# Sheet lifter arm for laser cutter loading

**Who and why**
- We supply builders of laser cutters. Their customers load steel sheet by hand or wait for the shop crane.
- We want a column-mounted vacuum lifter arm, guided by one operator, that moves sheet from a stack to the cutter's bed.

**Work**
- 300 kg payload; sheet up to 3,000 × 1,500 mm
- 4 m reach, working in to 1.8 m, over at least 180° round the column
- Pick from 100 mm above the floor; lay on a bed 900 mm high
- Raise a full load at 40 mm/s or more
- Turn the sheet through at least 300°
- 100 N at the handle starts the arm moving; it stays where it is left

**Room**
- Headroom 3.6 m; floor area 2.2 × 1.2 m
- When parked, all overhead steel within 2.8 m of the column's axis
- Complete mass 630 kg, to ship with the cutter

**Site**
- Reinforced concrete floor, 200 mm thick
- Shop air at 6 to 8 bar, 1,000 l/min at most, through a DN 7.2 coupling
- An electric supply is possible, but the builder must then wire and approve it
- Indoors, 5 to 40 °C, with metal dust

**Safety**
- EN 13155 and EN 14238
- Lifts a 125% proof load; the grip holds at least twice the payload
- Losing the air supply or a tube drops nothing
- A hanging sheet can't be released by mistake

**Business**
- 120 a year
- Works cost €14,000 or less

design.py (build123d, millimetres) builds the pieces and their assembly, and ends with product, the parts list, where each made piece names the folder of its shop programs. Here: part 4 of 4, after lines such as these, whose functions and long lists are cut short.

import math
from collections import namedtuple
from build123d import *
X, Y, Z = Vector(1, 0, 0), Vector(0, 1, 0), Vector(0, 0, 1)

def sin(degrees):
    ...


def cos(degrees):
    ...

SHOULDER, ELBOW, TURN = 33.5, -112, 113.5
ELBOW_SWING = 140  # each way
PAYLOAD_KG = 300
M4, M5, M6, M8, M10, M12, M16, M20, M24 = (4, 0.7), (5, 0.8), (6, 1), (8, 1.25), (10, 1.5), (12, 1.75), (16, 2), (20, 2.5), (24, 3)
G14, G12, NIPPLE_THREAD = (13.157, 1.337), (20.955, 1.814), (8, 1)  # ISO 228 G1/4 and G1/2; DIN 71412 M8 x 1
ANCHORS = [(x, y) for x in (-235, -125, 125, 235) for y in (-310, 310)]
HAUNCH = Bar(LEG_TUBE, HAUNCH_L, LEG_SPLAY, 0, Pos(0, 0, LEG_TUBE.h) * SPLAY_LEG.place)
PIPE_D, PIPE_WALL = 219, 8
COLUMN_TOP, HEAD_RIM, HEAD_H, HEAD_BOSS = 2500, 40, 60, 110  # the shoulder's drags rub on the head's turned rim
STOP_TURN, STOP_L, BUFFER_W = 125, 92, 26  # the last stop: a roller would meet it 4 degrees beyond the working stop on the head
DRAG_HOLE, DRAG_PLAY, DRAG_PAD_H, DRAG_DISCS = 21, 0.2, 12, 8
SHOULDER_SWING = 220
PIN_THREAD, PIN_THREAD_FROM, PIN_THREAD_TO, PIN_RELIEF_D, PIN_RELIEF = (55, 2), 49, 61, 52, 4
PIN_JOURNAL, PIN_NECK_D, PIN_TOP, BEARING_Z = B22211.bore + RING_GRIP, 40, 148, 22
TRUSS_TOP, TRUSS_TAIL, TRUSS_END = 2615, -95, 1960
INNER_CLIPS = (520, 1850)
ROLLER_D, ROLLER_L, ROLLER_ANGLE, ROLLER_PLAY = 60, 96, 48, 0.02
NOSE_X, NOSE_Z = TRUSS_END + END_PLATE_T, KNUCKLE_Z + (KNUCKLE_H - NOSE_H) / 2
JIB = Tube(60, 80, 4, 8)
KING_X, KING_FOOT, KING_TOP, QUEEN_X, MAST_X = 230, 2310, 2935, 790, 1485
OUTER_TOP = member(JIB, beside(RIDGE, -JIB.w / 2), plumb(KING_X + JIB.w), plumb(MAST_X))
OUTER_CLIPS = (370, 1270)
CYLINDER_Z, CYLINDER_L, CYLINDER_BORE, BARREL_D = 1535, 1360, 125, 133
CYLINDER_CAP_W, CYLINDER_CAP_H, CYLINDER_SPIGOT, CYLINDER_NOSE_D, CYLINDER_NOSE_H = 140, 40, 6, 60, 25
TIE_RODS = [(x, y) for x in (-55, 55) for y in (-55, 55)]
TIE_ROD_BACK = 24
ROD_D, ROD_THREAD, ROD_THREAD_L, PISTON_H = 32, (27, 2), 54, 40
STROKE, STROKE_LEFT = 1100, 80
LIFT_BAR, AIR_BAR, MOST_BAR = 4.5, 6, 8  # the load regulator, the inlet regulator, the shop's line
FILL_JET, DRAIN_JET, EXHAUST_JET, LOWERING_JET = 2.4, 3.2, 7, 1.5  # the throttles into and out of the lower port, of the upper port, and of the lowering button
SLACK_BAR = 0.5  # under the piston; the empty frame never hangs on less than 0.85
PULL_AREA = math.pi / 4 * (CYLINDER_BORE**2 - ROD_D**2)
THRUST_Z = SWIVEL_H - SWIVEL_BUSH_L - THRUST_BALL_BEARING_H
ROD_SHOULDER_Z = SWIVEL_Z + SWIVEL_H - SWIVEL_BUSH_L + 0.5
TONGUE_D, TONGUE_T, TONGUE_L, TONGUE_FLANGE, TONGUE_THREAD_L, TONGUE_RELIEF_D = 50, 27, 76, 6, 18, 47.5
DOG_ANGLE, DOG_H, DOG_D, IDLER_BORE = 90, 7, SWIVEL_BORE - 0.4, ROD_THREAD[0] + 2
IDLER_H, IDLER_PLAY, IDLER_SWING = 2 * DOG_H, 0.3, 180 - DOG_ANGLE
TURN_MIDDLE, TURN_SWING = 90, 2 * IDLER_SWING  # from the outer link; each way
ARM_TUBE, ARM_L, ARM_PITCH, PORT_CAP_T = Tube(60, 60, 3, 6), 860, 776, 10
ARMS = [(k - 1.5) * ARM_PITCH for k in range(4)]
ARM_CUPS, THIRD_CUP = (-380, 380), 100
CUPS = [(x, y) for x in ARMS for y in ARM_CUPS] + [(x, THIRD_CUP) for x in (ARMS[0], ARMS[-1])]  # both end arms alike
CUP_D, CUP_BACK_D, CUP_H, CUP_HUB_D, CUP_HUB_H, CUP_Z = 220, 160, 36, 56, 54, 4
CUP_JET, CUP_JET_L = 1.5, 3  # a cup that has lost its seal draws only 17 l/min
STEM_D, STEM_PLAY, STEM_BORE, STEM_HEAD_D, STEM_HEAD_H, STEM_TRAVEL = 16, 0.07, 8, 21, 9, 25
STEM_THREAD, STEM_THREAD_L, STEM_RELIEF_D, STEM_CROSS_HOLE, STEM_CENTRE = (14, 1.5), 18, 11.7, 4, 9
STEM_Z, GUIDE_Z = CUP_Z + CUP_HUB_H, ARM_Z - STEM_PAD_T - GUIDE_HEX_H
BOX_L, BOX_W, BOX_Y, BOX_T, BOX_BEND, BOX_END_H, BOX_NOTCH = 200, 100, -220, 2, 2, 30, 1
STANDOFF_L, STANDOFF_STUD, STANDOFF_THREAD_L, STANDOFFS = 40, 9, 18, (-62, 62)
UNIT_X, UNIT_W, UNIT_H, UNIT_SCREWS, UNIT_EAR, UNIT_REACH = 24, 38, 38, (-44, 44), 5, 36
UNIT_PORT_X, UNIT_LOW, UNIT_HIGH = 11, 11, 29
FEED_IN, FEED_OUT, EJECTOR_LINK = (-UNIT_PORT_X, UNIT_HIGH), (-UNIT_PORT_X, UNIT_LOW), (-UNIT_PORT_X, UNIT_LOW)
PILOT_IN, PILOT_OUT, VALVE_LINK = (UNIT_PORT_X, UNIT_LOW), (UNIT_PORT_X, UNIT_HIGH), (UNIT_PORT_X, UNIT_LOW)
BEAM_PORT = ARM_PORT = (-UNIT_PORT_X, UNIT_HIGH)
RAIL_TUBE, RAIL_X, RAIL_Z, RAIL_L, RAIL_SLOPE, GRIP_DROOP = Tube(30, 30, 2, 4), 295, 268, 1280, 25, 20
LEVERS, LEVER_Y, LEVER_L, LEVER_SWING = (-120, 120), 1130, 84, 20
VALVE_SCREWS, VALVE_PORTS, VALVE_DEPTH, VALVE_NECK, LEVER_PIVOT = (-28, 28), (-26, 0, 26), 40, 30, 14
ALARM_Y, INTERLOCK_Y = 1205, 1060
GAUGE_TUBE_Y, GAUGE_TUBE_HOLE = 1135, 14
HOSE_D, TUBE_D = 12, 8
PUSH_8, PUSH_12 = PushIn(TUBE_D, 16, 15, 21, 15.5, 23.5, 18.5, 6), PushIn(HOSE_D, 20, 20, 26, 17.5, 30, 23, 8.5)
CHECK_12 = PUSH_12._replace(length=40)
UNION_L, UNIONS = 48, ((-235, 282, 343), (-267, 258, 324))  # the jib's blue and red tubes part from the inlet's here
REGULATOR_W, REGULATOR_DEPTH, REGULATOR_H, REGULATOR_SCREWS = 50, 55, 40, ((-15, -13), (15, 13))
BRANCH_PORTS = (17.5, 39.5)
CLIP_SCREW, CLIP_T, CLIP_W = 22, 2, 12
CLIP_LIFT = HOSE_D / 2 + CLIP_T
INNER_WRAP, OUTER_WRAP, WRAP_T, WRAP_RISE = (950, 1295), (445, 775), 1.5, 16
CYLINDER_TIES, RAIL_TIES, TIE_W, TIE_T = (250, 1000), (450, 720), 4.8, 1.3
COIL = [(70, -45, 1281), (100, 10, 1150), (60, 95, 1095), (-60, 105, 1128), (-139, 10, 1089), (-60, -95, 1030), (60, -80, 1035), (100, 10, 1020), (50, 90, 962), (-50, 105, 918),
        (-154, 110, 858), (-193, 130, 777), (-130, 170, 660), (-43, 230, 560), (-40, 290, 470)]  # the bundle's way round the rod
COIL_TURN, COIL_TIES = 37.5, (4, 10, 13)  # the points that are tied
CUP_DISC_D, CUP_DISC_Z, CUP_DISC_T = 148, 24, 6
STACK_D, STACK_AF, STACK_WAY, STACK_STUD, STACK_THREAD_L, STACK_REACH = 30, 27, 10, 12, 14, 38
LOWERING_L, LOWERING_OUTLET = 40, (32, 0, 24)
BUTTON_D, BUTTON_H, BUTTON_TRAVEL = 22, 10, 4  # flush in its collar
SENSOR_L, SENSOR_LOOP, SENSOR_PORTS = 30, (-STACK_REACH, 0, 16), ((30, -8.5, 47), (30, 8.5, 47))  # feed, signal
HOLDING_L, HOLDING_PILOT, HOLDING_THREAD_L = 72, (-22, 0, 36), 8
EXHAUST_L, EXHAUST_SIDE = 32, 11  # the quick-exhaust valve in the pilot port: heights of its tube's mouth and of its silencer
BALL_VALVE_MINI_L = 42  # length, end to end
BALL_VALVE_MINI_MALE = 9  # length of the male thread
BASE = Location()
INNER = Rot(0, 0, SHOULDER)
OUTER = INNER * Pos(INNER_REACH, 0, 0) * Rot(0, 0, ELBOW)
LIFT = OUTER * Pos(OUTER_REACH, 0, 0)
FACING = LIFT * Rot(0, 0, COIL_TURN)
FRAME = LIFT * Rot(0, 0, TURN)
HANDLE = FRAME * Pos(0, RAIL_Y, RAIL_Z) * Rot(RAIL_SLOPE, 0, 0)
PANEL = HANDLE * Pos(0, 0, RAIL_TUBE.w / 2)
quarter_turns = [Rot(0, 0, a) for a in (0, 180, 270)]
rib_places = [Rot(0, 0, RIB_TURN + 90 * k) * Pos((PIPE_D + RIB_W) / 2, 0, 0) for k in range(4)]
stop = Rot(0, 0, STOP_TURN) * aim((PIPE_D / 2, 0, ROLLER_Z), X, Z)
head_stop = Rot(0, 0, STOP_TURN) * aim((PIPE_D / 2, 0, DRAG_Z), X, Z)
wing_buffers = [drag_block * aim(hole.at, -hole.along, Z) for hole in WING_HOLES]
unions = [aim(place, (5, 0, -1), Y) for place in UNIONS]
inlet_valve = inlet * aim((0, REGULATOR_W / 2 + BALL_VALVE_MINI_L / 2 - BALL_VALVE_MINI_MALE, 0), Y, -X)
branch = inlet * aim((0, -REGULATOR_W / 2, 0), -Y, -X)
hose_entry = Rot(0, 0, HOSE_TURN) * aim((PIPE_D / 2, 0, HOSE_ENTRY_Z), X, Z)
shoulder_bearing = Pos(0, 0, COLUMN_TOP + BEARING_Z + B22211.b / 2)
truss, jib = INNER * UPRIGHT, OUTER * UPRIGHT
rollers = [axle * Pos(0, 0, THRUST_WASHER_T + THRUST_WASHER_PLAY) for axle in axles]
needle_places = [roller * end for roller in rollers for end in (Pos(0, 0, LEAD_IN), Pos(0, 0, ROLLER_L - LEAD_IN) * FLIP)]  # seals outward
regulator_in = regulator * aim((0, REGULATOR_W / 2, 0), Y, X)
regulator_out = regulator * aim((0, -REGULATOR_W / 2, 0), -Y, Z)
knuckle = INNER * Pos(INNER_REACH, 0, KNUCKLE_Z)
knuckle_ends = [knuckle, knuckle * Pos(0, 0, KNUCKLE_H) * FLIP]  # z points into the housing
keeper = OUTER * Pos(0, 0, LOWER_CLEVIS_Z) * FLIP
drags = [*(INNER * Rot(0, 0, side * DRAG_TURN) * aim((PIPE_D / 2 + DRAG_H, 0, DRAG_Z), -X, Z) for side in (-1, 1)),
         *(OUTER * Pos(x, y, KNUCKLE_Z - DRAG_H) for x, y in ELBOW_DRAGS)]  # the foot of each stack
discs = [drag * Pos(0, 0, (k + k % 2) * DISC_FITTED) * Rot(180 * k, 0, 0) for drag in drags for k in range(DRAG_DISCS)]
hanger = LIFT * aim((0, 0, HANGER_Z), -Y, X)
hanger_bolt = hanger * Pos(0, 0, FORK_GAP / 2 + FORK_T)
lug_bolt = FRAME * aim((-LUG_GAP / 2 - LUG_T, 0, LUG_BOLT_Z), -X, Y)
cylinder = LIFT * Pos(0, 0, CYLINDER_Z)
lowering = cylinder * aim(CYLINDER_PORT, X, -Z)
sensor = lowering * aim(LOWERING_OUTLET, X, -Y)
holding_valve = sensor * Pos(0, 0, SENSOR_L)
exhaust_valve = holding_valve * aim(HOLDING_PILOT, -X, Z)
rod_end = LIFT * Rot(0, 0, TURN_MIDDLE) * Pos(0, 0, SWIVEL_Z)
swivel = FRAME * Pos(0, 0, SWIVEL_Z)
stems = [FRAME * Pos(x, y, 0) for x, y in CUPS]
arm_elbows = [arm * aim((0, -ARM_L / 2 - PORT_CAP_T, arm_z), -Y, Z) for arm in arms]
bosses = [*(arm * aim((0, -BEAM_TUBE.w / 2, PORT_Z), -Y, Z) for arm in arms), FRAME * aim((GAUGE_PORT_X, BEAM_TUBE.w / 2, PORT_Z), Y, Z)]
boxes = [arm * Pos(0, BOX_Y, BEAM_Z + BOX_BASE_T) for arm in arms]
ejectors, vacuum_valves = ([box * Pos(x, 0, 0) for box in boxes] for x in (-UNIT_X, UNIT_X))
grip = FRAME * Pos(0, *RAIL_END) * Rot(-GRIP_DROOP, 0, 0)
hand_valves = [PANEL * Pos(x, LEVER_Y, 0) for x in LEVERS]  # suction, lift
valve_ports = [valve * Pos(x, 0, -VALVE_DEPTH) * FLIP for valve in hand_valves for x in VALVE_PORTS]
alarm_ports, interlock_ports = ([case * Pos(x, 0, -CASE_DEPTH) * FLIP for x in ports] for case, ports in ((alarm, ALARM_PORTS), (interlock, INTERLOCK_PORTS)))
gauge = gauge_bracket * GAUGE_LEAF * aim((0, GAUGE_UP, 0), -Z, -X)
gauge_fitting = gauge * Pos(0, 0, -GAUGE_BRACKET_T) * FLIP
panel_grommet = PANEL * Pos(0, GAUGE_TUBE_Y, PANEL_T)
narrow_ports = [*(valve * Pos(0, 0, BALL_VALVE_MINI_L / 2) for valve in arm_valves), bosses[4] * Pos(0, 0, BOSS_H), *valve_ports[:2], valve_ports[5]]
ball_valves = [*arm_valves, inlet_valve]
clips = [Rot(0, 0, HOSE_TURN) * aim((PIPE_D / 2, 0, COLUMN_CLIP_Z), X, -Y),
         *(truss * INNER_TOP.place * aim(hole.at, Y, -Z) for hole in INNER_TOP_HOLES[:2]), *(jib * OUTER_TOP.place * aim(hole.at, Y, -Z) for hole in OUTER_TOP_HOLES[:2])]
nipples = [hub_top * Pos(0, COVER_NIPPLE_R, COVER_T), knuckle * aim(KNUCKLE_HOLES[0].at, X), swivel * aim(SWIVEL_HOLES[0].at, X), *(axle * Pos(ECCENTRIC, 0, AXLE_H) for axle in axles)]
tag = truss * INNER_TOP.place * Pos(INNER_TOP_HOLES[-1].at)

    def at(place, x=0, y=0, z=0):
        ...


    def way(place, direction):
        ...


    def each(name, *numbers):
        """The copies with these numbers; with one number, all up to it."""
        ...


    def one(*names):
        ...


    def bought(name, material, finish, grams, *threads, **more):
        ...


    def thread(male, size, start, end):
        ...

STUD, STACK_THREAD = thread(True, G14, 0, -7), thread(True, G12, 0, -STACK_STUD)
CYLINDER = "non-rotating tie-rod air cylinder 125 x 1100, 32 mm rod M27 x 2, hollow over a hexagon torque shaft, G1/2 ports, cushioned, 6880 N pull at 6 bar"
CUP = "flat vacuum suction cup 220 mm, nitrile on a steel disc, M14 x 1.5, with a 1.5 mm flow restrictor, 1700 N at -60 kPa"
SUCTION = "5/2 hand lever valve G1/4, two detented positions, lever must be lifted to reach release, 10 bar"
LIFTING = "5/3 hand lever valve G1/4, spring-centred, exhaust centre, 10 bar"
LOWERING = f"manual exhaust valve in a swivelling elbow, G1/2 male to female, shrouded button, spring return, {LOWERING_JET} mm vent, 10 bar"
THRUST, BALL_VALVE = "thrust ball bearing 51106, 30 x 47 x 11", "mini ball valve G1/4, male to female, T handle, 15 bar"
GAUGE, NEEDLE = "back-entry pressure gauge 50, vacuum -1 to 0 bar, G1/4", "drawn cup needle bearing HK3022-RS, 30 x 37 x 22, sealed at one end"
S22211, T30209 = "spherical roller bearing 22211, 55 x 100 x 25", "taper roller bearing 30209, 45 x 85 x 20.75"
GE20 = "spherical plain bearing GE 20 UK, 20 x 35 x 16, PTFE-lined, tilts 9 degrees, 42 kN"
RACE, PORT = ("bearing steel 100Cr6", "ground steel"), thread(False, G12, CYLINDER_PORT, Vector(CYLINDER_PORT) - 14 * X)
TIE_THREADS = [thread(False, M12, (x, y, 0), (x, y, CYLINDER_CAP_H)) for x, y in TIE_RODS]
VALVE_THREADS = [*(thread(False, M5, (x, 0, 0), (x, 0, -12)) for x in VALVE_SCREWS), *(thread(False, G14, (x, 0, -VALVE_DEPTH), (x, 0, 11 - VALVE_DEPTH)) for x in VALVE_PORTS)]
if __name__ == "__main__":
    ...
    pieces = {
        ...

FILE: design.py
        "Anchor": bought("bonded anchor stud M20, grade 8.8, the part above the floor", "steel", "zinc steel", 120, thread(True, M20, 0, 50)),
        "Lock nut": bought("self-locking slotted bearing nut KM 11, M55 x 2", "steel", "blackened steel", 160, thread(False, PIN_THREAD, 0, 11)),
        "Spring pin": bought("slotted spring pin ISO 8752 10 x 40, heavy duty", "spring steel", "blackened steel", 15),
        "Standoff": bought("male-female hexagon standoff M8 x 40 + 9, 13 across flats, steel", "steel", "zinc steel", 43,
                           thread(True, M8, 0, -STANDOFF_STUD), thread(False, M8, STANDOFF_L, STANDOFF_L - STANDOFF_THREAD_L)),
        "Grease nipple": bought("grease nipple M8x1, DIN 71412 A, straight", "zinc steel", "zinc steel", 4.4, thread(True, NIPPLE_THREAD, 0, -5.5)),
        "Shoulder outer ring": bought(S22211, *RACE, 320), "Shoulder inner ring": bought(S22211, *RACE, 490),
        "Hanger ring": bought(GE20, *RACE, 33), "Hanger ball": bought(GE20, *RACE, 32),
        "Elbow cup": bought(T30209, *RACE, 158), "Elbow cone": bought(T30209, *RACE, 322),
        "Needle cup": bought(NEEDLE, *RACE, 23), "Needles": bought(NEEDLE, *RACE, 17.5), "Needle seal": bought(NEEDLE, "rubber NBR", "black rubber", 0.7),
        "Upper race": bought(THRUST, *RACE, 25.5), "Thrust balls": bought(THRUST, *RACE, 17.2), "Lower race": bought(THRUST, *RACE, 26.2),
        "Thrust washer": bought("composite thrust washer 30 x 52 x 1.5, PTFE on bronze", "bronze", "bronze", 16),
        "Swivel bush": bought("wrapped composite bush 32 x 36 x 40", "bronze", "bronze", 66),
        "Shoulder seal": bought("rotary shaft seal 80 x 100 x 10, type A, nbr", "rubber", "black rubber", 55),
        "Cover seal": bought("rotary shaft seal 40 x 62 x 7, type A, nbr", "rubber", "black rubber", 27),
        "Elbow seal": bought("rotary shaft seal 70 x 90 x 10, type A, nbr", "rubber", "black rubber", 49),
        "Cylinder barrel": bought(CYLINDER, "aluminium", "#e6e6df paint", 5600),
        "Front cap": bought(CYLINDER, "aluminium", "#3c4044 paint", 1900, PORT, *TIE_THREADS),
        "Rear cap": bought(CYLINDER, "aluminium", "#3c4044 paint", 1800, PORT, *TIE_THREADS),
        "Tie rod": bought(CYLINDER, "steel", "chrome", 1180, thread(True, M12, 0, CYLINDER_CAP_H), thread(True, M12, CYLINDER_L - CYLINDER_CAP_H, CYLINDER_L - TIE_ROD_BACK)),
        "Rod seal": bought(CYLINDER, "rubber NBR", "black rubber", 5), "Rod bush": bought(CYLINDER, "bronze", "bronze", 33), "Piston seal": bought(CYLINDER, "rubber NBR", "black rubber", 25),
        "Piston rod": bought(CYLINDER, "chromed steel C45", "chrome", 6900, thread(True, ROD_THREAD, ROD_SHOULDER_Z - CYLINDER_Z, ROD_SHOULDER_Z - CYLINDER_Z - ROD_THREAD_L)),
        "Torque shaft": bought(CYLINDER, "alloy steel 42CrMo4", "ground steel", 2580), "Torque bush": bought(CYLINDER, "bronze", "bronze", 190),
        "Silencer": bought(f"exhaust throttle G1/2 with sintered bronze silencer, its needle locked at a {EXHAUST_JET} mm opening", "brass", "nickel", 70, thread(True, G12, 0, -10)),
        "Lowering valve": bought(LOWERING, "aluminium", "dark grey paint", 110, STACK_THREAD, thread(False, G12, LOWERING_OUTLET, Vector(LOWERING_OUTLET) - STACK_THREAD_L * X)),
        "Lowering button": bought(LOWERING, "acetal", "#d42e20 plastic", 5),
        "Slack sensor": bought(f"pneumatic threshold sensor on a G1/2 banjo, male to female, passes its looped feed while the port is under {SLACK_BAR} bar, 8 mm tube, 10 bar", "aluminium", "dark grey paint", 110,
                               STACK_THREAD, thread(False, G12, SENSOR_L, SENSOR_L - STACK_THREAD_L)),
        "Holding valve": bought(f"pilot-operated check valve G1/2 with flow control both ways, locked at {FILL_JET} mm in and {DRAIN_JET} mm out, 12 mm tube, G1/4 pilot, 10 bar", "brass", "dark grey paint", 260, thread(False, G14, HOLDING_PILOT, Vector(HOLDING_PILOT) + HOLDING_THREAD_L * X),
                                STACK_THREAD),
        "Exhaust valve": bought("quick-exhaust valve G1/4 male, 8 mm tube, with silencer, 10 bar", "brass", "nickel", 45, STUD),
        "Cup pad": bought(CUP, "rubber NBR", "#4a4a46 rubber", 620),
        "Cup hub": bought(CUP, "steel", "zinc steel", 1050, thread(False, STEM_THREAD, CUP_HUB_H, CUP_HUB_H - STEM_THREAD_L - 3)),
        "Regulator": bought("air filter-regulator G1/4, 0.5 to 8.5 bar, relieving, with built-in gauge, lockable knob and guarded bowl", "aluminium", "aluminium", 460,
                            *(thread(False, G14, (0, y, 0), (0, y - math.copysign(11, y), 0)) for y in (-REGULATOR_W / 2, REGULATOR_W / 2))),
        "Ejector": bought("vacuum ejector, 1.5 mm nozzle, -85 kPa, 63 l/min, with non-return valve, filter, silencer and looped supply, 8 mm tube", "pbt", "black plastic", 110),
        "Vacuum valve": bought("air-piloted 3/2 vacuum valve, normally open, with a non-return valve toward its two vacuum ports, breather and looped pilot, 8 mm tube", "aluminium", "aluminium", 150),
        "Vacuum alarm": bought("self-contained low-vacuum alarm, sounds between 55 and 5 kPa of vacuum, with a mute key that full vacuum resets, two 8 mm tube ports", "abs", "dark grey plastic", 170, *VALVE_THREADS[:2]),
        "Release interlock": bought("air-piloted 3/2 valve, normally closed, holds itself open until its inlet is exhausted, 8 mm tube, 10 bar", "aluminium", "aluminium", 200, *VALVE_THREADS[:2]),
        "Suction valve": bought(SUCTION, "aluminium", "dark grey paint", 270, *VALVE_THREADS), "Suction lever": bought(SUCTION, "steel", "#d42e20 plastic", 55),
        "Lift valve": bought(LIFTING, "aluminium", "dark grey paint", 270, *VALVE_THREADS), "Lift lever": bought(LIFTING, "steel", "#d42e20 plastic", 55),
        "Ball valve": bought(BALL_VALVE, "brass", "brass", 62, *(thread(side < 0, G14, side * BALL_VALVE_MINI_L / 2 * X, side * (BALL_VALVE_MINI_L / 2 - BALL_VALVE_MINI_MALE) * X) for side in (-1, 1))),
        "Ball valve handle": bought(BALL_VALVE, "aluminium", "red", 7),
        "Gauge": bought(GAUGE, "steel", "black paint", 91, thread(True, G14, 0, -11)), "Gauge dial": bought(GAUGE, "aluminium", "white paint", 2.6),
        "Gauge fitting": bought("push-in pneumatic fitting G1/4 female, 8 mm tube, 10 bar", "brass", "nickel", 26, thread(False, G14, 0, 12)),
        "Narrow fitting": bought("push-in pneumatic fitting G1/4, 8 mm tube, straight, 10 bar", "brass", "nickel", 23, STUD),
        "Wide fitting": bought("push-in pneumatic fitting G1/4, 12 mm tube, straight, 10 bar", "brass", "nickel", 42, STUD),
        "Check fitting": bought("push-in non-return valve G1/4, 12 mm tube, straight, flow toward the thread, 10 bar", "brass", "nickel", 58, STUD),
        "Tube union": bought("push-in union for two 12 mm tubes, straight, 10 bar", "pbt", "white plastic", 16),
        "Narrow elbow": bought("push-in elbow G1/4, 8 mm tube, swivelling, 10 bar", "brass", "white plastic", 22, STUD),
        "Wide elbow": bought("push-in elbow G1/4, 12 mm tube, swivelling, 10 bar", "brass", "nickel", 32, STUD),
        "Branch elbow": bought("push-in double elbow G1/4, two 12 mm tubes, swivelling, 10 bar", "brass", "white plastic", 58, STUD),
        "Coupling plug": bought("air coupling plug DN 7.2, G1/4 male", "brass", "brass", 20, STUD),
        "Blanking plug": bought("push-in blanking plug, 8 mm", "acetal", "white plastic", 2),
        "Grommet": bought("rubber grommet for a 32 mm hole in a 10 mm wall", "rubber", "black rubber", 5),
        "Panel grommet": bought("rubber grommet for a 14 mm hole in a 1.5 mm wall", "rubber", "black rubber", 1.2),
        "Tag": bought("plastic inspection tag, 55 x 140 x 1", "pvc", "#f0a070 plastic", 10),
        "Tag washer": bought("nylon panel washer 4.5 x 40 x 2", "pa66", "natural white nylon", 2.8),
        "Hose clip": bought("twin tube clip for two 12 mm tubes, one M4 screw", "pa66", "natural white nylon", 3),
        "Inner hose wrap": bought("self-adhesive cloth tape, wound 345 wide", "fabric", "#d8c9a3 fabric", 130),
        "Outer hose wrap": bought("self-adhesive cloth tape, wound 330 wide", "fabric", "#d9c4b8 fabric", 70),
        "Cylinder tie": bought("nylon cable tie, 4.8 wide, drawn round a tie rod and two tubes", "pa66", "natural white nylon", 1.4, flexible=True),
        "Rail tie": bought("nylon cable tie, 4.8 wide, drawn round a rail and its tubes", "pa66", "natural white nylon", 1.7, flexible=True),
        "Coil tie": bought("nylon cable tie, 4.8 wide, drawn round five tubes", "pa66", "natural white nylon", 1, flexible=True),
    }

    # Weldments; the seams are MAG fillets, those of the beam and the arms airtight. Each box base is welded across its two ends only.
    # Pipe, track, neck and head are butt welded right through on a TIG root, ground flush and tested by ultrasound; a jig centres the pin on the track.
    # The track is bought quenched and tempered; it is preheated for its seams, which are then tempered under a heating band.
    ARM_COPIES = ["End arm-1", *each("Cross arm", 2), "End arm-2"]
    CUP_ARMS = [ARM_COPIES[ARMS.index(x)] for x, y in CUPS]
    GUSSETS = [*each("Gusset", 3), "Inlet gusset-1"]
    INNER_WEB = one("Root post", "Long post", "Short post", "Rising brace", "Falling brace")

    def joined(how, first, *others):
        return [[other, first, how] for other in others]

    def paired(how, these, those):
        return [[this, that, how] for this, that in zip(these, those)]

    joins = [
        *joined("weld", "Foot plate-1", "Column pipe-1", "Leg lug-1", *GUSSETS, *each("Foot rib", 4)),
        *joined("weld", "Column pipe-1", "Column track-1", *GUSSETS, *each("Column ring", 3), *each("Foot rib", 4), *each("Rib", 8)),
        *joined("weld", "Column neck-1", "Column track-1", "Column head-1"), ["Swing stop-1", "Column track-1", "weld"], ["Head stop-1", "Column head-1", "weld"],
        *paired("weld", [*each("Foot rib", 4), *each("Rib", 8)], [ring for ring in each("Column ring", 3) for _ in rib_places]),
        *joined("weld", "Wide leg-1", "Leg pad-1"),
        *joined("weld", "Leg flange-1", "Splay leg-1", "Haunch-1", *each("Leg cheek", 2)),
        *joined("weld", "Haunch-1", "Splay leg-1", "Haunch cap-1"),
        *joined("weld", "Inner top chord-1", *one("Shoulder hub", "Chord cap", "Drag block", "End plate"), *INNER_WEB[:3]),
        *joined("weld", "Inner bottom chord-1", "End plate-1", *INNER_WEB),
        *joined("weld", "Long post-1", *INNER_WEB[3:]),
        *joined("weld", "Yoke post-1", *one("Lower yoke plate", "Upper yoke plate")), ["Root post-1", "Upper yoke plate-1", "weld"],
        *joined("weld", "End plate-1", *each("Nose side", 2), *each("Nose deck", 2)),
        *joined("weld", "Elbow housing-1", *each("Nose side", 2), *each("Nose deck", 2)),
        *(join for deck in each("Nose deck", 2) for join in joined("weld", deck, "Stop peg-1", *each("Nose side", 2))),
        *joined("weld", "King post-1", *one("Upper clevis", "Lower clevis", "King post cap", "Outer top chord", "Outer bottom chord", "Jib brace", "Strut")),
        *joined("weld", "Outer top chord-1", "Queen post-1", "Head post-1", *each("Head gusset", 2)),
        *joined("weld", "Outer bottom chord-1", "Queen post-1", "Jib brace-1", *each("Head gusset", 2)),
        *joined("weld", "Head post-1", "Head post cap-1", "Hanger pad-1", *each("Head gusset", 2)), ["Strut-1", "Upper clevis-1", "weld"],
        *joined("weld", "Bracket plate-1", *each("Bracket cheek", 2)), ["Hanger eye-1", "Crown plate-1", "weld"],
        *joined("weld", "Main beam-1", *ARM_COPIES, *each("Beam cap", 2), "Lug plate-1", *each("Port boss", 5), *each("Rail pad", 2)),
        *(join for plate in each("Lug plate", 2) for join in joined("weld", plate, *each("Beam lug", 2))),
        *(join for name in ("Arm cap", "Port cap", "Box base") for join in paired("weld", each(name, 4), ARM_COPIES)),
        *paired("weld", each("Stem pad", len(CUPS)), CUP_ARMS),
        *(join for k in (1, 2) for join in joined("weld", f"Handle rail-{k}", f"Rail foot-{k}", f"Rail cap-{k}", "Panel-1", *each("Rung", 2))),
        *joined("weld", "Grip-1", *each("Rail cap", 2)),
        ["Shoulder pin-1", "Column head-1", "press"], ["Cover seal-1", "Shoulder cover-1", "press"], ["Bumper-1", "Stop peg-1", "glue"],
        ["Shoulder inner ring-1", "Shoulder pin-1", "press"], ["Hanger ring-1", "Hanger eye-1", "press"],
        *joined("press", "Shoulder cartridge-1", "Shoulder seal-1", "Shoulder outer ring-1"),
        *joined("press", "Elbow housing-1", *each("Elbow seal", 2), *each("Elbow cup", 2)),
        *paired("press", each("Needle cup", 4), each("Roller", 1, 1, 2, 2)),
        ["Swivel bush-1", "Swivel body-1", "press"], ["Spring pin-1", "Rod nut-1", "press"], ["Torque bush-1", "Piston rod-1", "press"], ["Grommet-1", "Column pipe-1", "snap"],
        ["Panel grommet-1", "Panel-1", "snap"],
        *paired("press", each("Blanking plug", 2), ["Ejector-4", "Vacuum valve-4"]),  # gripped by the ports' collets
        ["Inner hose wrap-1", "Inner top chord-1", "glue"], ["Outer hose wrap-1", "Outer top chord-1", "glue"],
        *joined("tie", "Tie rod-3", *each("Cylinder tie", 2)), *paired("tie", each("Rail tie", 4), each("Handle rail", 1, 1, 2, 2)),
    ]

    CYLINDER_CASE = [*one("Cylinder barrel", "Front cap", "Rear cap", "Rod seal", "Rod bush", "Torque shaft"), *each("Tie rod", 4)]
    CYLINDER_ROD = [*one("Piston rod", "Torque bush"), *each("Piston seal", 2)]
    VALVE_BODIES = [*(f"arm valve {k}" for k in range(1, 5)), "shut-off valve"]
    STACKS = [each("Disc spring", len(discs))[k:k + DRAG_DISCS] for k in range(0, len(discs), DRAG_DISCS)]

    NEEDLE_BEARINGS = [[f"{name}-{k}" for name in ("Needle cup", "Needles", "Needle seal")] for k in range(1, len(needle_places) + 1)]
    bodies = {
        "column": ["Foot plate-1"],
        "inner link": [*one("Shoulder hub", "Shoulder cartridge", "Shoulder outer ring", "Shoulder seal", "Shoulder cover", "Cover seal", "Inner top chord", "Inner bottom chord", "Yoke post", "Chord cap",
                            "End plate", "Stop peg", "Bumper", "Lower yoke plate", "Upper yoke plate", "Elbow housing", "Wide elbow", "Check fitting", "Inner hose wrap",
                            "Drag block", "Tag", "Tag washer", "Tag screw"),
                       *INNER_WEB, "Regulator-2", *each("Regulator screw", 3, 4), *each("Grease nipple", 1, 2, 4, 5), *STACKS[0], *STACKS[1],
                       *(copy for name in ("Drag pad", "Drag screw", "Wing buffer", "Buffer stud", "Nose side", "Nose deck", "Roller axle", "Axle plate", "Axle bolt", "Elbow cup", "Elbow seal") for copy in each(name, 2)),
                       *each("Cover screw", 4), *each("Thrust washer", 4), *each("Hose clip", 2, 3), *each("Clip screw", 2, 3)],
        **{f"roller {k}": [f"Roller-{k}", *NEEDLE_BEARINGS[2 * k - 2], *NEEDLE_BEARINGS[2 * k - 1]] for k in (1, 2)},
        "outer link": [*one("Elbow pin", "Keeper", "Upper clevis", "Lower clevis", "King post", "King post cap", "Outer top chord", "Outer bottom chord", "Queen post", "Jib brace", "Strut",
                            "Head post", "Head post cap", "Outer hose wrap", "Hanger pad", "Bracket plate", "Hanger ball", "Pivot bolt", "Pivot washer", "Pivot nut"), *each("Keeper screw", 4), *each("Bracket bolt", 4),
                       *(copy for name in ("Elbow cone", "Elbow spacer", "Head gusset", "Bracket cheek", "Ball spacer") for copy in each(name, 2)),
                       *each("Drag pad", 3, 4), *each("Drag screw", 3, 4), *STACKS[2], *STACKS[3], *each("Hose clip", 4, 5), *each("Clip screw", 4, 5)],
        "cylinder": [*CYLINDER_CASE, *one("Hanger eye", "Hanger ring", "Crown plate", "Silencer", "Lowering valve", "Slack sensor", "Holding valve", "Exhaust valve"), *each("Crown screw", 4), *each("Cylinder tie", 2)],
        "rod": [*CYLINDER_ROD, *one("Rod nut", "Spring pin", "Lower race")],
        "idler": ["Idler dog-1"],
        "frame": [*one("Swivel body", "Swivel bush", "Upper race", "Thrust balls", "Swivel tongue", "Swivel screw", "Main beam", "Grip", "Panel", "Suction valve", "Lift valve",
                       "Vacuum alarm", "Release interlock", "Gauge bracket", "Gauge", "Gauge dial", "Gauge fitting", "Panel grommet"),
                  "Grease nipple-3", "Pivot bolt-2", "Pivot washer-2", "Pivot nut-2", *ARM_COPIES, *each("Wide fitting", 3),
                  *(copy for name in ("Stem pad", "Stem guide", "Stem seal", "Cup spring") for copy in each(name, len(CUPS))),
                  *(copy for name, count in {"Beam lug": 2, "Lug plate": 2, "Beam cap": 2, "Arm cap": 4, "Port cap": 4, "Port boss": 5, "Box base": 4, "Counterweight": 4,
                                             "Ejector": 4, "Vacuum valve": 4, "Unit screw": 16, "Standoff": 8, "Box cover": 4, "Box screw": 8, "Ball valve": 4, "Narrow fitting": 8, "Narrow elbow": 4,
                                             "Rail pad": 2, "Rail foot": 2, "Rail bolt": 4, "Handle rail": 2, "Rung": 2, "Rail cap": 2, "Lever guard": 2, "Valve screw": 4, "Rail tie": 4,
                                             "Blanking plug": 2, "Alarm screw": 2, "Case screw": 2, "Coil tie": len(COIL_TIES)}.items()
                    for copy in each(name, count))],
        **{f"cup {k}": [f"Cup stem-{k}", f"Cup hub-{k}", f"Cup pad-{k}"] for k in range(1, len(CUPS) + 1)},
        "suction lever": ["Suction lever-1"], "lift lever": ["Lift lever-1"], "lowering button": ["Lowering button-1"],
        **{name: [copy] for name, copy in zip(VALVE_BODIES, each("Ball valve handle", 5))},
    }

    SHOULDER_RANGE = [STOP_TURN - 180 + side * SHOULDER_SWING / 2 - SHOULDER for side in (-1, 1)]
    ELBOW_RANGE = [-ELBOW_SWING - ELBOW, ELBOW_SWING - ELBOW]
    TURN_RANGE = [TURN_MIDDLE + side * TURN_SWING - TURN for side in (-1, 1)]
    IDLER_RANGE = [-IDLER_SWING, IDLER_SWING]
    RAISED = 600
    joints = [
        {"name": "shoulder", "type": "hinge", "on": "column", "moves": "inner link", "at": at(shoulder_bearing), "axis": [0, 0, 1], "range": SHOULDER_RANGE, "after": {"lift": RAISED},
         "holds_by": ["Drag pad-1", "Column head-1"]},
        {"name": "elbow", "type": "hinge", "on": "inner link", "moves": "outer link", "at": at(knuckle), "axis": [0, 0, 1], "range": ELBOW_RANGE, "after": {"lift": RAISED, "turn": 90 - TURN},
         "holds_by": ["Drag pad-3", "Elbow housing-1"]},
        {"name": "hanger", "type": "ball", "on": "outer link", "moves": "cylinder", "at": at(hanger), "axis": way(LIFT, Y), "slack": True, "holds_by": "hand"},
        {"name": "lift", "type": "slide", "on": "cylinder", "moves": "rod", "at": at(cylinder), "axis": [0, 0, 1], "range": [-STROKE_LEFT, STROKE - STROKE_LEFT]},
        # The frame makes one whole turn from stop to stop; the tubes that coil about the rod are slack at both
        {"name": "turn", "type": "hinge", "on": "rod", "moves": "frame", "at": at(swivel, z=THRUST_Z), "axis": [0, 0, 1], "range": TURN_RANGE, "holds_by": "hand"},
        {"name": "idler", "type": "hinge", "on": "rod", "moves": "idler", "at": at(swivel, z=TONGUE_THREAD_L + DOG_H), "axis": [0, 0, 1], "range": IDLER_RANGE},
        *({"name": f"roller {k}", "type": "hinge", "on": "inner link", "moves": f"roller {k}", "at": at(place), "axis": [0, 0, 1]} for k, place in enumerate(rollers, 1)),
        *({"name": f"cup {k}", "type": "slide", "on": "frame", "moves": f"cup {k}", "at": at(place, z=GUIDE_Z), "axis": [0, 0, 1], "range": [0, STEM_TRAVEL]} for k, place in enumerate(stems, 1)),
        # A detent holds the suction lever at each end, and it stands at release; the lift lever and the button are sprung back by their valves
        *({"name": f"{name} lever", "type": "hinge", "on": "frame", "moves": f"{name} lever", "at": at(place, z=LEVER_PIVOT), "axis": way(place, X), "range": [-LEVER_SWING - drawn, LEVER_SWING - drawn],
           "holds_by": one(f"{name.title()} valve", f"{name.title()} lever")} for name, place, drawn in zip(("suction", "lift"), hand_valves, (LEVER_SWING, 0))),
        {"name": "lowering button", "type": "slide", "on": "cylinder", "moves": "lowering button", "at": at(lowering), "axis": way(lowering, -Z), "range": [0, BUTTON_TRAVEL],
         "holds_by": one("Lowering valve", "Lowering button")},
        *({"name": name, "type": "hinge", "on": "frame" if k < 5 else "column", "moves": name, "at": at(place), "axis": way(place, -X), "range": [0, 90],
           "holds_by": [f"Ball valve-{k}", f"Ball valve handle-{k}"]} for k, (name, place) in enumerate(zip(VALVE_BODIES, ball_valves), 1)),
    ]

    stops = [
        *({"joint": "shoulder", "at": end, "between": [f"Wing buffer-{k}", "Head stop-1"]} for k, end in enumerate(SHOULDER_RANGE, 1)),
        *({"joint": "elbow", "at": end, "between": ["Lower clevis-1", "Bumper-1"]} for end in ELBOW_RANGE),
        *({"joint": joint, "at": end, "between": ["Idler dog-1", "Rod nut-1"]} for joint, ends in (("turn", TURN_RANGE), ("idler", IDLER_RANGE)) for end in ends),
        {"joint": "lift", "at": -STROKE_LEFT, "between": ["Piston rod-1", "Front cap-1"]}, {"joint": "lift", "at": STROKE - STROKE_LEFT, "between": ["Piston rod-1", "Rear cap-1"]},
        *({"joint": f"cup {k}", "at": end, "between": [f"Cup stem-{k}", other]} for k, arm in enumerate(CUP_ARMS, 1) for end, other in ((0, f"Stem guide-{k}"), (STEM_TRAVEL, arm))),
    ]

    # The air circuit. There is no electric supply, and the alarm has its own battery; all tubes are polyurethane, for 10 bar.
    # Supply: shop air, 6 to 8 bar, 1000 l/min > coupling plug > shut-off valve > filter-regulator, locked at 6 bar > a blue and a red 12 mm tube.
    # Red: > non-return valve > regulator on the root post, locked at 4.5 bar, which lifts the 125% proof load and no more > lift valve.
    #   Up: > 12 mm lift tube > holding valve, throttled to 235 l/min > under the piston: 150 mm/s empty, 50 with 300 kg. The air above it leaves freely through the silencer.
    #   Down: > 8 mm pilot tube > slack sensor's feed, looped on through the quick-exhaust valve to the holding valve, which it opens: about 100 mm/s.
    #   Let go: both tubes are exhausted; the quick-exhaust valve empties the pilot on the spot, and the holding valve shuts before its long tube is empty.
    # The load's pressure, 1.03 bar empty and 3.6 with 300 kg, ends at the holding valve: only the lowering valve and the sensor's closed diaphragm lie before it, and no tube.
    # Signal: down lever held, and under 0.5 bar in the cylinder > slack sensor > 8 mm signal tube > interlock's pilot. A hanging frame keeps 0.85 bar or more, even empty and sinking.
    # Blue: > suction valve, which has two positions.
    #   Suction: > 8 mm feed tube, looped through the four ejectors. They empty the beam, a store of 12 litres, and through the vacuum valves the cross arms.
    #   Release: the ejectors are off; > interlock > 8 mm pilot tube, looped through the four vacuum valves, which shut off the beam and let air into the cross arms.
    #   The interlock passes it only on the signal, with the sheet set down and the cylinder slack; the cups then stay vented until the next pick. A lost signal blocks the release.
    # Vacuum: cup > its restrictor > stem > cross arm > non-return valve in the vacuum valve > that box's ejector, and > ball valve > beam.
    #   With one cup open the others keep 79 kPa, and air that enters one arm reaches no other. An arm that is off the sheet is shut off from the beam by its ball valve.
    #   Gauge and alarm read the beam; the vacuum itself arms the alarm, whatever the load weighs and the levers do.
    # If the supply fails or any tube comes off, the holding valve and the non-return valves keep the load. The air left in the red tube works the down lever four more times;
    #   the button on the cylinder lets 300 kg down at 25 mm/s with no air at all, and gives no signal.
    def run(body, place, *points, aside=(0, 0, 0)):
        """Points of a tube on one body; a fourth item is its direction there."""
        return [(body, Vector(at(place * Pos(aside), *p[:3])), Vector(way(place, p[3])) if p[3:] else None) for p in points]

    def abreast(points, right, above, up=Z):
        """One tube of a bundle: so far to the right of the bundle's way, and so far above it."""
        places = [point for body, point, direction in points]
        moved = []
        for (body, point, direction), before, after in zip(points, [places[0], *places], [*places[1:], places[-1]]):
            ahead = (direction or after - before).normalized()
            side = ahead.cross(up).normalized()
            moved.append((body, point + right * side + above * side.cross(ahead), direction))
        return moved

    def leaves(body, place, mouth, direction):
        return run(body, place, (*mouth, direction))

    def enters(body, place, mouth, direction):
        return run(body, place, (*mouth, -direction))

    def tube(d, finish, *stretches):
        points = [point for stretch in stretches for point in stretch]
        through = []
        for k, (body, point, direction) in enumerate(points):
            direction = direction or (points[k + 1][1] - point).normalized() + (point - points[k - 1][1]).normalized()
            through.append([body, list(point), [round(v, 4) for v in direction.normalized()]])
        return {"d": d, "finish": finish, "through": through}

    BLUE, PINK, PALE, WHITE = "#4a45b5 plastic", "#e0487a plastic", "#b9a8d8 plastic", "#ece8de plastic"
    WIDE_MOUTH, NARROW_MOUTH = (0, 0, PUSH_12.length), (0, 0, PUSH_8.length)
    TOP, UNDER_RAIL = TRUSS_TOP + CLIP_LIFT, -RAIL_TUBE.w / 2 - HOSE_D / 2 - 1
    ridge = jib * OUTER_TOP.place * Pos(-KING_X - JIB.w, JIB.w / 2, 0) * Rot(-90, 0, 0)

    def up_the_column(side):
        aside = side * HOSE_D / 2
        return [*leaves("column", branch, (PUSH_12.reach, 0, BRANCH_PORTS[side > 0]), X),
                *run("column", BASE, (-210, 175, 185), (-400, 160, 218), (-510, 170, 285), (-440, 220, 365), aside=(0, -1.5 * aside, 0)),
                *run("column", unions[side > 0], (0, 0, -UNION_L / 2, Z), (0, 0, UNION_L / 2, Z)),
                *run("column", BASE, (-160, 240, 325), (-150, 175, 375), (-276, 150, 478), (-380, 150, 628), (-306, 150, 760), (-110, 150, 840), aside=(0, -1.5 * aside, 0)),
                *run("column", clips[0], (-CLIP_SCREW + aside, 0, CLIP_LIFT, -Y)),
                *run("column", BASE, (-105, 150, 1070), (-225, 150, 1227), (-259, 160, 1346), (-215, 200, 1470), (-130, 215, 1570), aside=(aside, aside, 0)),
                *run("column", hose_entry, (0, 0, 20, -Z), (0, 0, -30, -Z), (90, 0, -PIPE_D / 2, X), aside=(0, aside, 0)),
                *run("column", Pos(0, 0, COLUMN_TOP), (0, 0, -HEAD_H - 60, Z), aside=Vector(way(INNER, Y)) * aside),
                *run("column", INNER * Pos(0, aside, COLUMN_TOP), (0, 0, PIN_TOP - 6, Z))]

    def along_the_links(side):
        aside = (0, side * HOSE_D / 2, 0)
        return [*run("inner link", INNER, (INNER_CLIPS[0], 0, TOP, X), (INNER_WRAP[0], 0, TOP, X), (INNER_WRAP[1], 0, TOP, X), (INNER_CLIPS[1], 0, TOP, X), (NOSE_X, 0, TOP + 6), (2170, 15, TOP + 30), aside=aside),
                *run("outer link", OUTER, (30, 10, 2775, (1, 0, 1.2)), (200, 0, 2945), aside=aside),
                *run("outer link", ridge, (OUTER_CLIPS[0], 0, CLIP_LIFT, X), (OUTER_WRAP[0], 0, CLIP_LIFT, X), (OUTER_WRAP[1] - 60, 0, CLIP_LIFT, X), (OUTER_WRAP[1] + 10, 0, CLIP_LIFT, (1, 0, 0.1)),
                     (940, 0, 62), (OUTER_CLIPS[1], 0, CLIP_LIFT, X), aside=aside),
                *run("outer link", OUTER, (1360, -55, 3005), (1410, -85, 2912), (1502, -92, 2837), (1610, -100, 2783), aside=(side * 6, side * 4, side * 6)),
                *run("cylinder", cylinder * Pos(*TIE_RODS[2], 0), (0, -28, 1120), (0, -24, CYLINDER_TIES[1], -Z), (-8, -30, 620), (0, -24, CYLINDER_TIES[0], -Z), (10, -36, 0), aside=(side * HOSE_D / 2, 0, 0))]

    def round_the_rod(x, z):
        """The slack of the stroke, and on up the far rail; x and z place a tube in the bundle."""
        coil = [*run("cylinder", FACING, *COIL[:2]), *run("frame", FACING, *COIL[2:]),
                *run("frame", FRAME, (RAIL_X + 60, 190, 365), (RAIL_X + 35, 290, 335))]
        return [*abreast(coil, x, z), *run("frame", HANDLE * Pos(RAIL_X, 0, UNDER_RAIL - HOSE_D / 2), (0, RAIL_TIES[0], 0, Y), (0, RAIL_TIES[1], 0, Y), aside=(x, 0, z))]

    def into(port, mouth, x):
        """From under the handle up into a fitting of the panel."""
        return [*run("frame", HANDLE, (x, 900, -75)), *run("frame", port, (0, 70, 105)), *enters("frame", port, mouth, Z)]

    def down_the_near_rail(port, mouth, x, z):
        return [*leaves("frame", port, mouth, Z), *run("frame", port, (-10, 75, 135)),
                *run("frame", HANDLE * Pos(x - RAIL_X, 0, UNDER_RAIL - HOSE_D / 2 + z), (45 + 2 * x, 870, -75), (0, RAIL_TIES[1], 0, -Y), (0, RAIL_TIES[0], 0, -Y))]

    def across_the_panel(port, middle, other):
        return tube(TUBE_D, WHITE, leaves("frame", port, NARROW_MOUTH, Z), run("frame", PANEL, *middle), enters("frame", other, NARROW_MOUTH, Z))

    def toward_beam(unit, port):
        x, z = port
        return run("frame", unit, (x, UNIT_REACH, z, Y), (x, 76, z, Y))

    def out_of_box(unit, port, side, height):
        """From a port toward the beam, clear of the cover, and then to one side along the beam."""
        return [*toward_beam(unit, port), *run("frame", unit, (port[0] + side * 46, 120, height, side * X))]

    def backward(points):
        return [(body, point, -direction) for body, point, direction in reversed(points)]

    def looped(units, out, middle, into_next):
        """The tubes that lead from each unit to the next; out and into_next are a port and a height."""
        return [tube(TUBE_D, WHITE, out_of_box(unit, out[0], 1, out[1]), run("frame", unit, middle), backward(out_of_box(following, into_next[0], -1, into_next[1])))
                for unit, following in zip(units, units[1:])]

    def away(unit, port):
        """From a port that faces away from the beam to the end of the box."""
        x, z = port
        return run("frame", unit, (x, -UNIT_REACH, z, -Y), (x, -BOX_L / 2, z, -Y))

    H, LOOP_R = HOSE_D / 2, (SENSOR_L + HOLDING_PILOT[2] - SENSOR_LOOP[2]) / 2
    cables = [
        tube(HOSE_D, BLUE, up_the_column(-1), run("inner link", INNER, (50, -H, 2692, X), (260, -H, TOP + 12)), along_the_links(-1), round_the_rod(-H, -H), into(valve_ports[2], WIDE_MOUTH, 130)),
        tube(HOSE_D, PINK, up_the_column(1), run("inner link", INNER, (35, 40, 2692), (120, 112, 2610), (165, 112, 2480), (178, 110, 2150), (178, 72, 2035)), enters("inner link", regulator_in, (0, 0, CHECK_12.length), Z)),
        tube(HOSE_D, PINK, leaves("inner link", regulator_out, (PUSH_12.reach, 0, PUSH_12.axis), X),
             run("inner link", INNER, (182, -60, 2130), (190, 30, 2200), (192, 105, 2440), (250, 108, 2590), (370, 50, TOP + 15)), along_the_links(1), round_the_rod(H, -H), into(valve_ports[4], WIDE_MOUTH, 230)),
        tube(HOSE_D, PINK, leaves("cylinder", holding_valve, (0, 0, HOLDING_L), Z), round_the_rod(-9, H), into(valve_ports[3], WIDE_MOUTH, 200)),
        tube(TUBE_D, PALE, leaves("cylinder", sensor, SENSOR_PORTS[0], Z), round_the_rod(1, H), into(valve_ports[5], NARROW_MOUTH, 245)),
        tube(TUBE_D, PALE, leaves("cylinder", sensor, SENSOR_LOOP, -X),
             run("cylinder", sensor * Pos(HOLDING_PILOT[0] - EXHAUST_L, 0, SENSOR_LOOP[2]), *[(-LOOP_R * sin(a), 0, LOOP_R * (1 - cos(a)), (-cos(a), 0, sin(a))) for a in (0, 45, 90, 135)]),
             enters("cylinder", exhaust_valve, (0, 0, EXHAUST_L), Z)),
        tube(TUBE_D, PALE, leaves("cylinder", sensor, SENSOR_PORTS[1], Z), round_the_rod(9, H), into(interlock_ports[2], NARROW_MOUTH, 170)),
        across_the_panel(valve_ports[0], [(-75, 1100, -135)], interlock_ports[1]),
        tube(TUBE_D, WHITE, down_the_near_rail(alarm_ports[0], NARROW_MOUTH, H, 0), run("frame", FRAME, (-240, 260, 300)), enters("frame", narrow_ports[4], NARROW_MOUTH, Z)),
        tube(TUBE_D, WHITE, leaves("frame", alarm_ports[1], NARROW_MOUTH, Z), run("frame", PANEL, (5, (ALARM_Y + GAUGE_TUBE_Y) / 2, -92, -Y)), run("frame", panel_grommet, (0, 0, -55, Z), (0, 0, 4, Z)),
             enters("frame", gauge_fitting, (0, 0, 34), Z)),
        tube(TUBE_D, WHITE, down_the_near_rail(interlock_ports[0], NARROW_MOUTH, -H, H), run("frame", FRAME, (-345, 260, 335), (-400, 60, 325), (-500, -58, 300), (-800, -75, 226)),
             backward(out_of_box(vacuum_valves[0], PILOT_IN, 1, 16))),
        tube(TUBE_D, WHITE, down_the_near_rail(valve_ports[1], NARROW_MOUTH, -H, -H), run("frame", FRAME, (-360, 250, 305), (-425, 70, 316), (-530, -48, 306), (-800, -64, 270)),
             backward(out_of_box(ejectors[0], FEED_IN, 1, 44))),
        *looped(ejectors, (FEED_OUT, 4), (ARM_PITCH / 2, 130, 30), (FEED_IN, UNIT_HIGH)),
        *looped(vacuum_valves, (PILOT_OUT, UNIT_HIGH), (ARM_PITCH / 2, 104, 14), (PILOT_IN, 16)),
        *(tube(TUBE_D, WHITE, leaves("frame", port, NARROW_MOUTH, Z), backward(toward_beam(valve, BEAM_PORT))) for port, valve in zip(narrow_ports, vacuum_valves)),
        *(tube(TUBE_D, WHITE, away(ejector, EJECTOR_LINK), run("frame", box, (0, -BOX_L / 2 - UNIT_X - UNIT_PORT_X, UNIT_LOW, X)), backward(away(valve, VALVE_LINK)))
          for box, ejector, valve in zip(boxes, ejectors, vacuum_valves)),
        *(tube(TUBE_D, WHITE, away(valve, ARM_PORT), run("frame", box, (4, -190, 34, -Y)), enters("frame", elbow, (PUSH_8.reach, 0, PUSH_8.axis), X))
          for box, valve, elbow in zip(boxes, vacuum_valves, arm_elbows)),
    ]

    def put(names, place=BASE, direction=Z, travel=100):
        return {"put": [names] if isinstance(names, str) else list(names), "from": way(place, direction), "travel": travel}

    def in_turn(names, places, direction=Z, travel=100):
        return [put(name, place, direction, travel) for name, place in zip(names, places)]

    def group(name, first, *steps):
        return {"group": name, "steps": [{"put": [first] if isinstance(first, str) else first}, *steps]}

    LEANING_IN = [list(Vector(at(PANEL, *move)) - PANEL.position) for move in ((0, 0, -20), (0, LEVER_L * sin(LEVER_SWING), -52), (0, 0, -60))]  # the knob goes through the neck's hole first
    order = [
        group("head", "Column head-1", put("Shoulder pin-1")),
        group("column", "Foot plate-1", put("Column pipe-1"),
              *in_turn(GUSSETS, [*quarter_turns, Rot(0, 0, 90)], X, 300), *in_turn(each("Foot rib", 4), rib_places, X, 300), put("Column ring-1", travel=1400),
              *in_turn(each("Rib", 4), rib_places, X), put("Column ring-2", travel=800), *in_turn(each("Rib", 5, 6, 7, 8), rib_places, X), put("Column ring-3"),
              put("Leg lug-1"), put("Column track-1"), put("Column neck-1"), put("@head"), put("Swing stop-1", stop), put("Head stop-1", head_stop)),
        group("wide leg", "Wide leg-1", put("Leg pad-1", BASE, Y)),
        group("splay leg", "Leg flange-1", put("Splay leg-1", BASE, -X), put("Haunch-1"), put("Haunch cap-1", HAUNCH.place, X), put(each("Leg cheek", 2), BASE, X)),
        {"put": each("Anchor", 8)}, put("@column"), put(each("Washer", 8)), put(each("Anchor nut", 8)),
        put("@wide leg", BASE, -Y), put(each("Leg washer", 4), BASE, Y, 50), put(each("Leg bolt", 4), BASE, Y, 50),
        put("@splay leg", BASE, -X, 250), put(each("Splice bolt", 2), BASE, -Y, 70), put(each("Splice nut", 2), BASE, Y, 40),
        put("Stop buffer-1", stop), put(each("Stop washer", 2), stop), put(each("Stop screw", 2), stop), put("Grommet-1", hose_entry), put("Hose clip-1", clips[0]), put("Clip screw-1", clips[0]),
        group("inlet", "Regulator-1", put("Branch elbow-1", branch), put(["Ball valve-5", "Ball valve handle-5"], inlet_valve), put("Coupling plug-1", inlet_valve)),
        put("@inlet", BASE, -X, 150), put(each("Regulator screw", 2), BASE, -X), put(each("Tube union", 2)),

        *(group(f"roller {k}", f"Roller-{k}", put(NEEDLE_BEARINGS[2 * k - 2], BASE, -Z), put(NEEDLE_BEARINGS[2 * k - 1]),
                put(f"Thrust washer-{2 * k - 1}", BASE, -Z), put(f"Thrust washer-{2 * k}")) for k in (1, 2)),
        group("load regulator", "Regulator-2", put("Check fitting-1", regulator_in), put("Wide elbow-1", regulator_out)),
        # Yoke and nose are welded and bored as small units, and then welded to the truss, far from their seats
        group("yoke", "Lower yoke plate-1", put("Yoke post-1"), put("Upper yoke plate-1")),
        group("nose", "Elbow housing-1", put(each("Nose deck", 2), INNER, -X), put("Stop peg-1", BASE, -Z, 300), put("Nose side-1", INNER, -Y), put("Nose side-2", INNER, Y)),
        group("inner link", "Inner top chord-1", put("Shoulder hub-1", travel=150), put("Chord cap-1", INNER, -X), put("Drag block-1", BASE, -Z), put(INNER_WEB[:3], BASE, -Z), put("Inner bottom chord-1", INNER, Y, 250),
              put(INNER_WEB[3:], INNER, Y, 250), put("@yoke", BASE, -Z), put("End plate-1", INNER, X), put("@nose", INNER, X), put("Bumper-1", BASE, -Z),
              *(step for k, end in enumerate(knuckle_ends, 1) for step in (put([f"Elbow cup-{k}", f"Elbow cone-{k}"], end, -Z, 60), put(f"Elbow seal-{k}", end, -Z, 40), put(f"Elbow spacer-{k}", end, -Z, 40))),
              put("Grease nipple-2", nipples[1]), put("@roller 1", INNER, -Y), put("@roller 2", INNER, Y), put(each("Roller axle", 2), travel=170),
              put(each("Axle plate", 2), BASE, -Z, 30), put(each("Axle bolt", 2), BASE, -Z, 40), put(each("Grease nipple", 4, 5), travel=30),
              put("@load regulator", INNER, -X, 60), put(each("Regulator screw", 3, 4), INNER, -X, 80), put(each("Hose clip", 2, 3)), put(each("Clip screw", 2, 3)),
              *(put([f"Wing buffer-{k}", f"Buffer stud-{k}"], place, travel=40) for k, place in enumerate(wing_buffers, 1)), *(put(name, tag) for name in one("Tag", "Tag washer", "Tag screw"))),
        # The cartridge is driven on to the pin by a sleeve on its inner ring; the link then only slips over it
        group("cartridge", "Shoulder cartridge-1", put(one("Shoulder outer ring", "Shoulder inner ring"), BASE, -Z, 60), put("Shoulder seal-1", BASE, -Z, 40)),
        put("@cartridge", travel=170), put("Lock nut-1", travel=130),
        put("@inner link", travel=950),
        group("cover", "Shoulder cover-1", put("Cover seal-1"), put("Grease nipple-1")), put("@cover"), put(each("Cover screw", 4)),
        *(put(name, drags[k - 1], -Z, 60) for k in (1, 2) for name in (f"Drag pad-{k}", *reversed(STACKS[k - 1]), f"Drag screw-{k}")),

        group("bracket", "Bracket plate-1", put(each("Bracket cheek", 2), OUTER, X)),
        group("outer link", "King post-1", put("King post cap-1"), put(one("Outer top chord"), OUTER, X), put("Outer bottom chord-1", OUTER, Y), put("Queen post-1", OUTER, Y), put("Jib brace-1", OUTER, Y),
              put(one("Upper clevis", "Lower clevis"), OUTER, -X), put("Strut-1", OUTER, Y), put("Head post-1", OUTER, X), put("Head post cap-1"), put("Head gusset-1", OUTER, -Y), put("Head gusset-2", OUTER, Y),
              put("Hanger pad-1", OUTER, X), put(each("Hose clip", 4, 5), clips[3]), put(each("Clip screw", 4, 5), clips[3]), put("@bracket", OUTER, X), put(each("Bracket bolt", 4), OUTER, X, 150)),
        put("@outer link", OUTER, X, 200), put("Elbow pin-1", BASE, -Z, 360),
        put(each("Drag pad", 3, 4), keeper), *(put(pair, keeper) for pair in reversed(list(zip(*STACKS[2:])))), put(each("Drag screw", 3, 4), keeper),
        put("Keeper-1", keeper), put(each("Keeper screw", 4), keeper),

        group("crown", "Crown plate-1", put("Hanger eye-1"), put(one("Hanger ring", "Hanger ball"), hanger), put("Ball spacer-1", hanger), put("Ball spacer-2", hanger, -Z)),
        group("swivel", "Swivel body-1", put("Swivel bush-1")),
        group("cylinder", [*CYLINDER_CASE, *CYLINDER_ROD], put("@crown"), put(each("Crown screw", 4)), put("Silencer-1", LIFT, X),
              put(one("Lowering valve", "Lowering button"), lowering), put("Slack sensor-1", sensor), put("Holding valve-1", sensor), put("Exhaust valve-1", exhaust_valve, travel=60),
              put("@swivel", BASE, -Z), put(one("Upper race", "Thrust balls", "Lower race"), BASE, -Z), put("Rod nut-1", BASE, -Z),
              {**put("Spring pin-1", rod_end, X, 70), "aside": {name: [0, 0, THRUST_Z] for name in one("Swivel body", "Swivel bush")}},  # the body is slid up the rod meanwhile
              put("Grease nipple-3", FRAME, X), put("Idler dog-1", BASE, -Z), put("Swivel tongue-1", BASE, -Z), put("Swivel screw-1", FRAME, X, 30)),
        put("@cylinder", OUTER, X, 200), put("Pivot bolt-1", hanger_bolt), put("Pivot washer-1", hanger_bolt, -Z, 60), put("Pivot nut-1", hanger_bolt, -Z, 60),

        *(group(f"cup {k}", f"Stem guide-{k}", put(f"Stem seal-{k}", BASE, -Z, 60), put(f"Cup stem-{k}", travel=140), put(f"Cup spring-{k}", BASE, -Z), put([f"Cup hub-{k}", f"Cup pad-{k}"], BASE, -Z))
          for k in range(1, len(CUPS) + 1)),
        group("handle", "Handle rail-1", put(each("Rung", 2), FRAME, X), put("Handle rail-2", FRAME, X), put(each("Rail foot", 2), FRAME, -Y), put(each("Rail cap", 2), grip, Y), put("Grip-1", grip, Y),
              put("Panel-1", PANEL), put(each("Lever guard", 2), PANEL), {"put": one("Suction valve", "Suction lever"), "path": LEANING_IN}, put(one("Lift valve", "Lift lever"), PANEL, -Z, 150),
              put(each("Valve screw", 4), PANEL), put(one("Vacuum alarm", "Release interlock"), PANEL, -Z), put("Gauge bracket-1", PANEL), put([*each("Alarm screw", 2), *each("Case screw", 2)], PANEL),
              put("Panel grommet-1", PANEL), put(one("Gauge", "Gauge dial"), gauge, travel=40), put("Gauge fitting-1", gauge_fitting, travel=40),
              *in_turn([*each("Narrow fitting", 6, 7), *each("Wide fitting", 3), "Narrow fitting-8"], valve_ports)),
        group("frame", "Main beam-1", put("Beam cap-1", FRAME, -X), put("Beam cap-2", FRAME, X), put("Lug plate-1"), put(each("Beam lug", 2)), put("Lug plate-2"),
              *in_turn(each("Port boss", 5), bosses), put(each("Rail pad", 2), FRAME, Y),
              put(ARM_COPIES, BASE, -Z), put(each("Arm cap", 4), FRAME, Y), put(each("Port cap", 4), FRAME, -Y), put(each("Stem pad", len(CUPS)), BASE, -Z), put(each("Box base", 4)),
              *(put(f"@cup {k}", BASE, -Z) for k in range(1, len(CUPS) + 1)), put(each("Narrow elbow", 4), FRAME, -Y),
              *(put([f"Ball valve-{k}", f"Ball valve handle-{k}"], FRAME, -Y, 40) for k in range(1, 5)), put(each("Narrow fitting", 4), FRAME, -Y, 40), put("Narrow fitting-5", FRAME, Y),
              put(each("Ejector", 4)), put(each("Vacuum valve", 4)), put(each("Unit screw", 16)), put(each("Blanking plug", 2), FRAME, Y, 40), put(each("Standoff", 8)),
              put(each("Counterweight", 4)), put(each("Box cover", 4), travel=130), put(each("Box screw", 8)), put("@handle", FRAME, Y), put(each("Rail bolt", 4), FRAME, Y, 40)),
        put("@frame", BASE, -Z), put("Pivot bolt-2", lug_bolt), put("Pivot washer-2", lug_bolt, -Z, 60), put("Pivot nut-2", lug_bolt, -Z, 60),
        {"put": one("Inner hose wrap", "Outer hose wrap"), "in_place": "wound"}, {"put": [*each("Cylinder tie", 2), *each("Rail tie", 4), *each("Coil tie", len(COIL_TIES))], "in_place": "tied"},
    ]

    LOAD, PULL = round(PAYLOAD_KG * 9.81), round(PULL_AREA * LIFT_BAR / 10)
    flows = [
        {"of": "air", "bar": MOST_BAR, "in": at(inlet_valve, z=BALL_VALVE_MINI_L / 2 + 20), "out": at(branch, PUSH_12.reach - 5, 0, BRANCH_PORTS[0]), "open": {"shut-off valve": 0}, "shut": {"shut-off valve": 90}, "bore": 6},
        # The next two are vacuum; 1 bar is the most by which the air outside presses in
        {"of": "air", "bar": 1, "in": at(narrow_ports[4], z=PUSH_8.length - 5), "out": at(narrow_ports[0], z=PUSH_8.length - 5), "open": {"arm valve 1": 0}, "shut": {"arm valve 1": 90}, "bore": 5},
        {"of": "air", "bar": 1, "in": at(stems[0], z=CUP_Z + CUP_DISC_Z + 1), "out": at(arm_elbows[0], PUSH_8.reach - 5, 0, PUSH_8.axis), "bore": CUP_JET},
    ]

    product = {
        "name": "Column-mounted pneumatic vacuum sheet lifter, 300 kg",
        "yearly": 120,
        "pieces": pieces,
        "bodies": bodies,
        "joins": joins,
        "joints": joints,
        "stops": stops,
        "couples": [{"follows": f"roller {k}", "drive": "shoulder", "between": [f"Roller-{k}", "Column track-1"], "ratio": round(PIPE_D / ROLLER_D, 3), "friction": True, "planet": True} for k in (1, 2)],
        "followers": [{"joint": "idler", "between": ["Idler dog-1", "Swivel tongue-1"], "pushed": True}],
        "springs": [{"copy": f"Cup spring-{k}", "from": ["frame", at(place, z=GUIDE_Z)], "to": [f"cup {k}", at(place, z=STEM_Z)]} for k, place in enumerate(stems, 1)],
        "drives": [{"joint": "lift", "by": ["Cylinder barrel-1", "Piston rod-1"], "rated": PULL, "peak": round(PULL_AREA * AIR_BAR / 10), "speed": 150}],
        "tools": [{"on": "Main beam-1", "at": at(FRAME, z=CUP_Z), "payload_kg": PAYLOAD_KG}],
        "carries": [{"on": each("Cup hub", len(ARMS) * len(ARM_CUPS)), "newtons": LOAD}],  # a sheet that is gripped at its middle
        "cables": cables,
        "order": order,
        "show": [
            {"move": {"suction lever": -2 * LEVER_SWING}, "seconds": 0.4},
            {"move": {"lift lever": -LEVER_SWING, "lift": RAISED}, "seconds": 1.2},
            {"move": {"lift lever": 0, "shoulder": -45, "elbow": 70, "turn": -60}, "seconds": 1.6},
            {"move": {"lift lever": LEVER_SWING, "lift": 0}, "seconds": 1.1},
            {"move": {"suction lever": 0}, "seconds": 0.4},
            {"move": {"lift lever": -LEVER_SWING, "lift": 200}, "seconds": 0.4},
            {"move": {"lift lever": 0, "shoulder": 0, "elbow": 0, "turn": 0}, "seconds": 1.3},
            {"move": {"lift lever": LEVER_SWING, "lift": 0}, "seconds": 0.4},
            {"move": {"lift lever": 0}, "seconds": 0.2},
        ],
        "stands": False,
        "mounted": ["Foot plate-1", *each("Anchor", len(ANCHORS))],
        "spec": {
            "grams": 630000,
            "work": [{"drive": "lift", "by": "fluid", "out": "lift", "travel": STROKE, "newtons": LOAD, "rated": PULL}],
            "flows": flows,
        },
    }
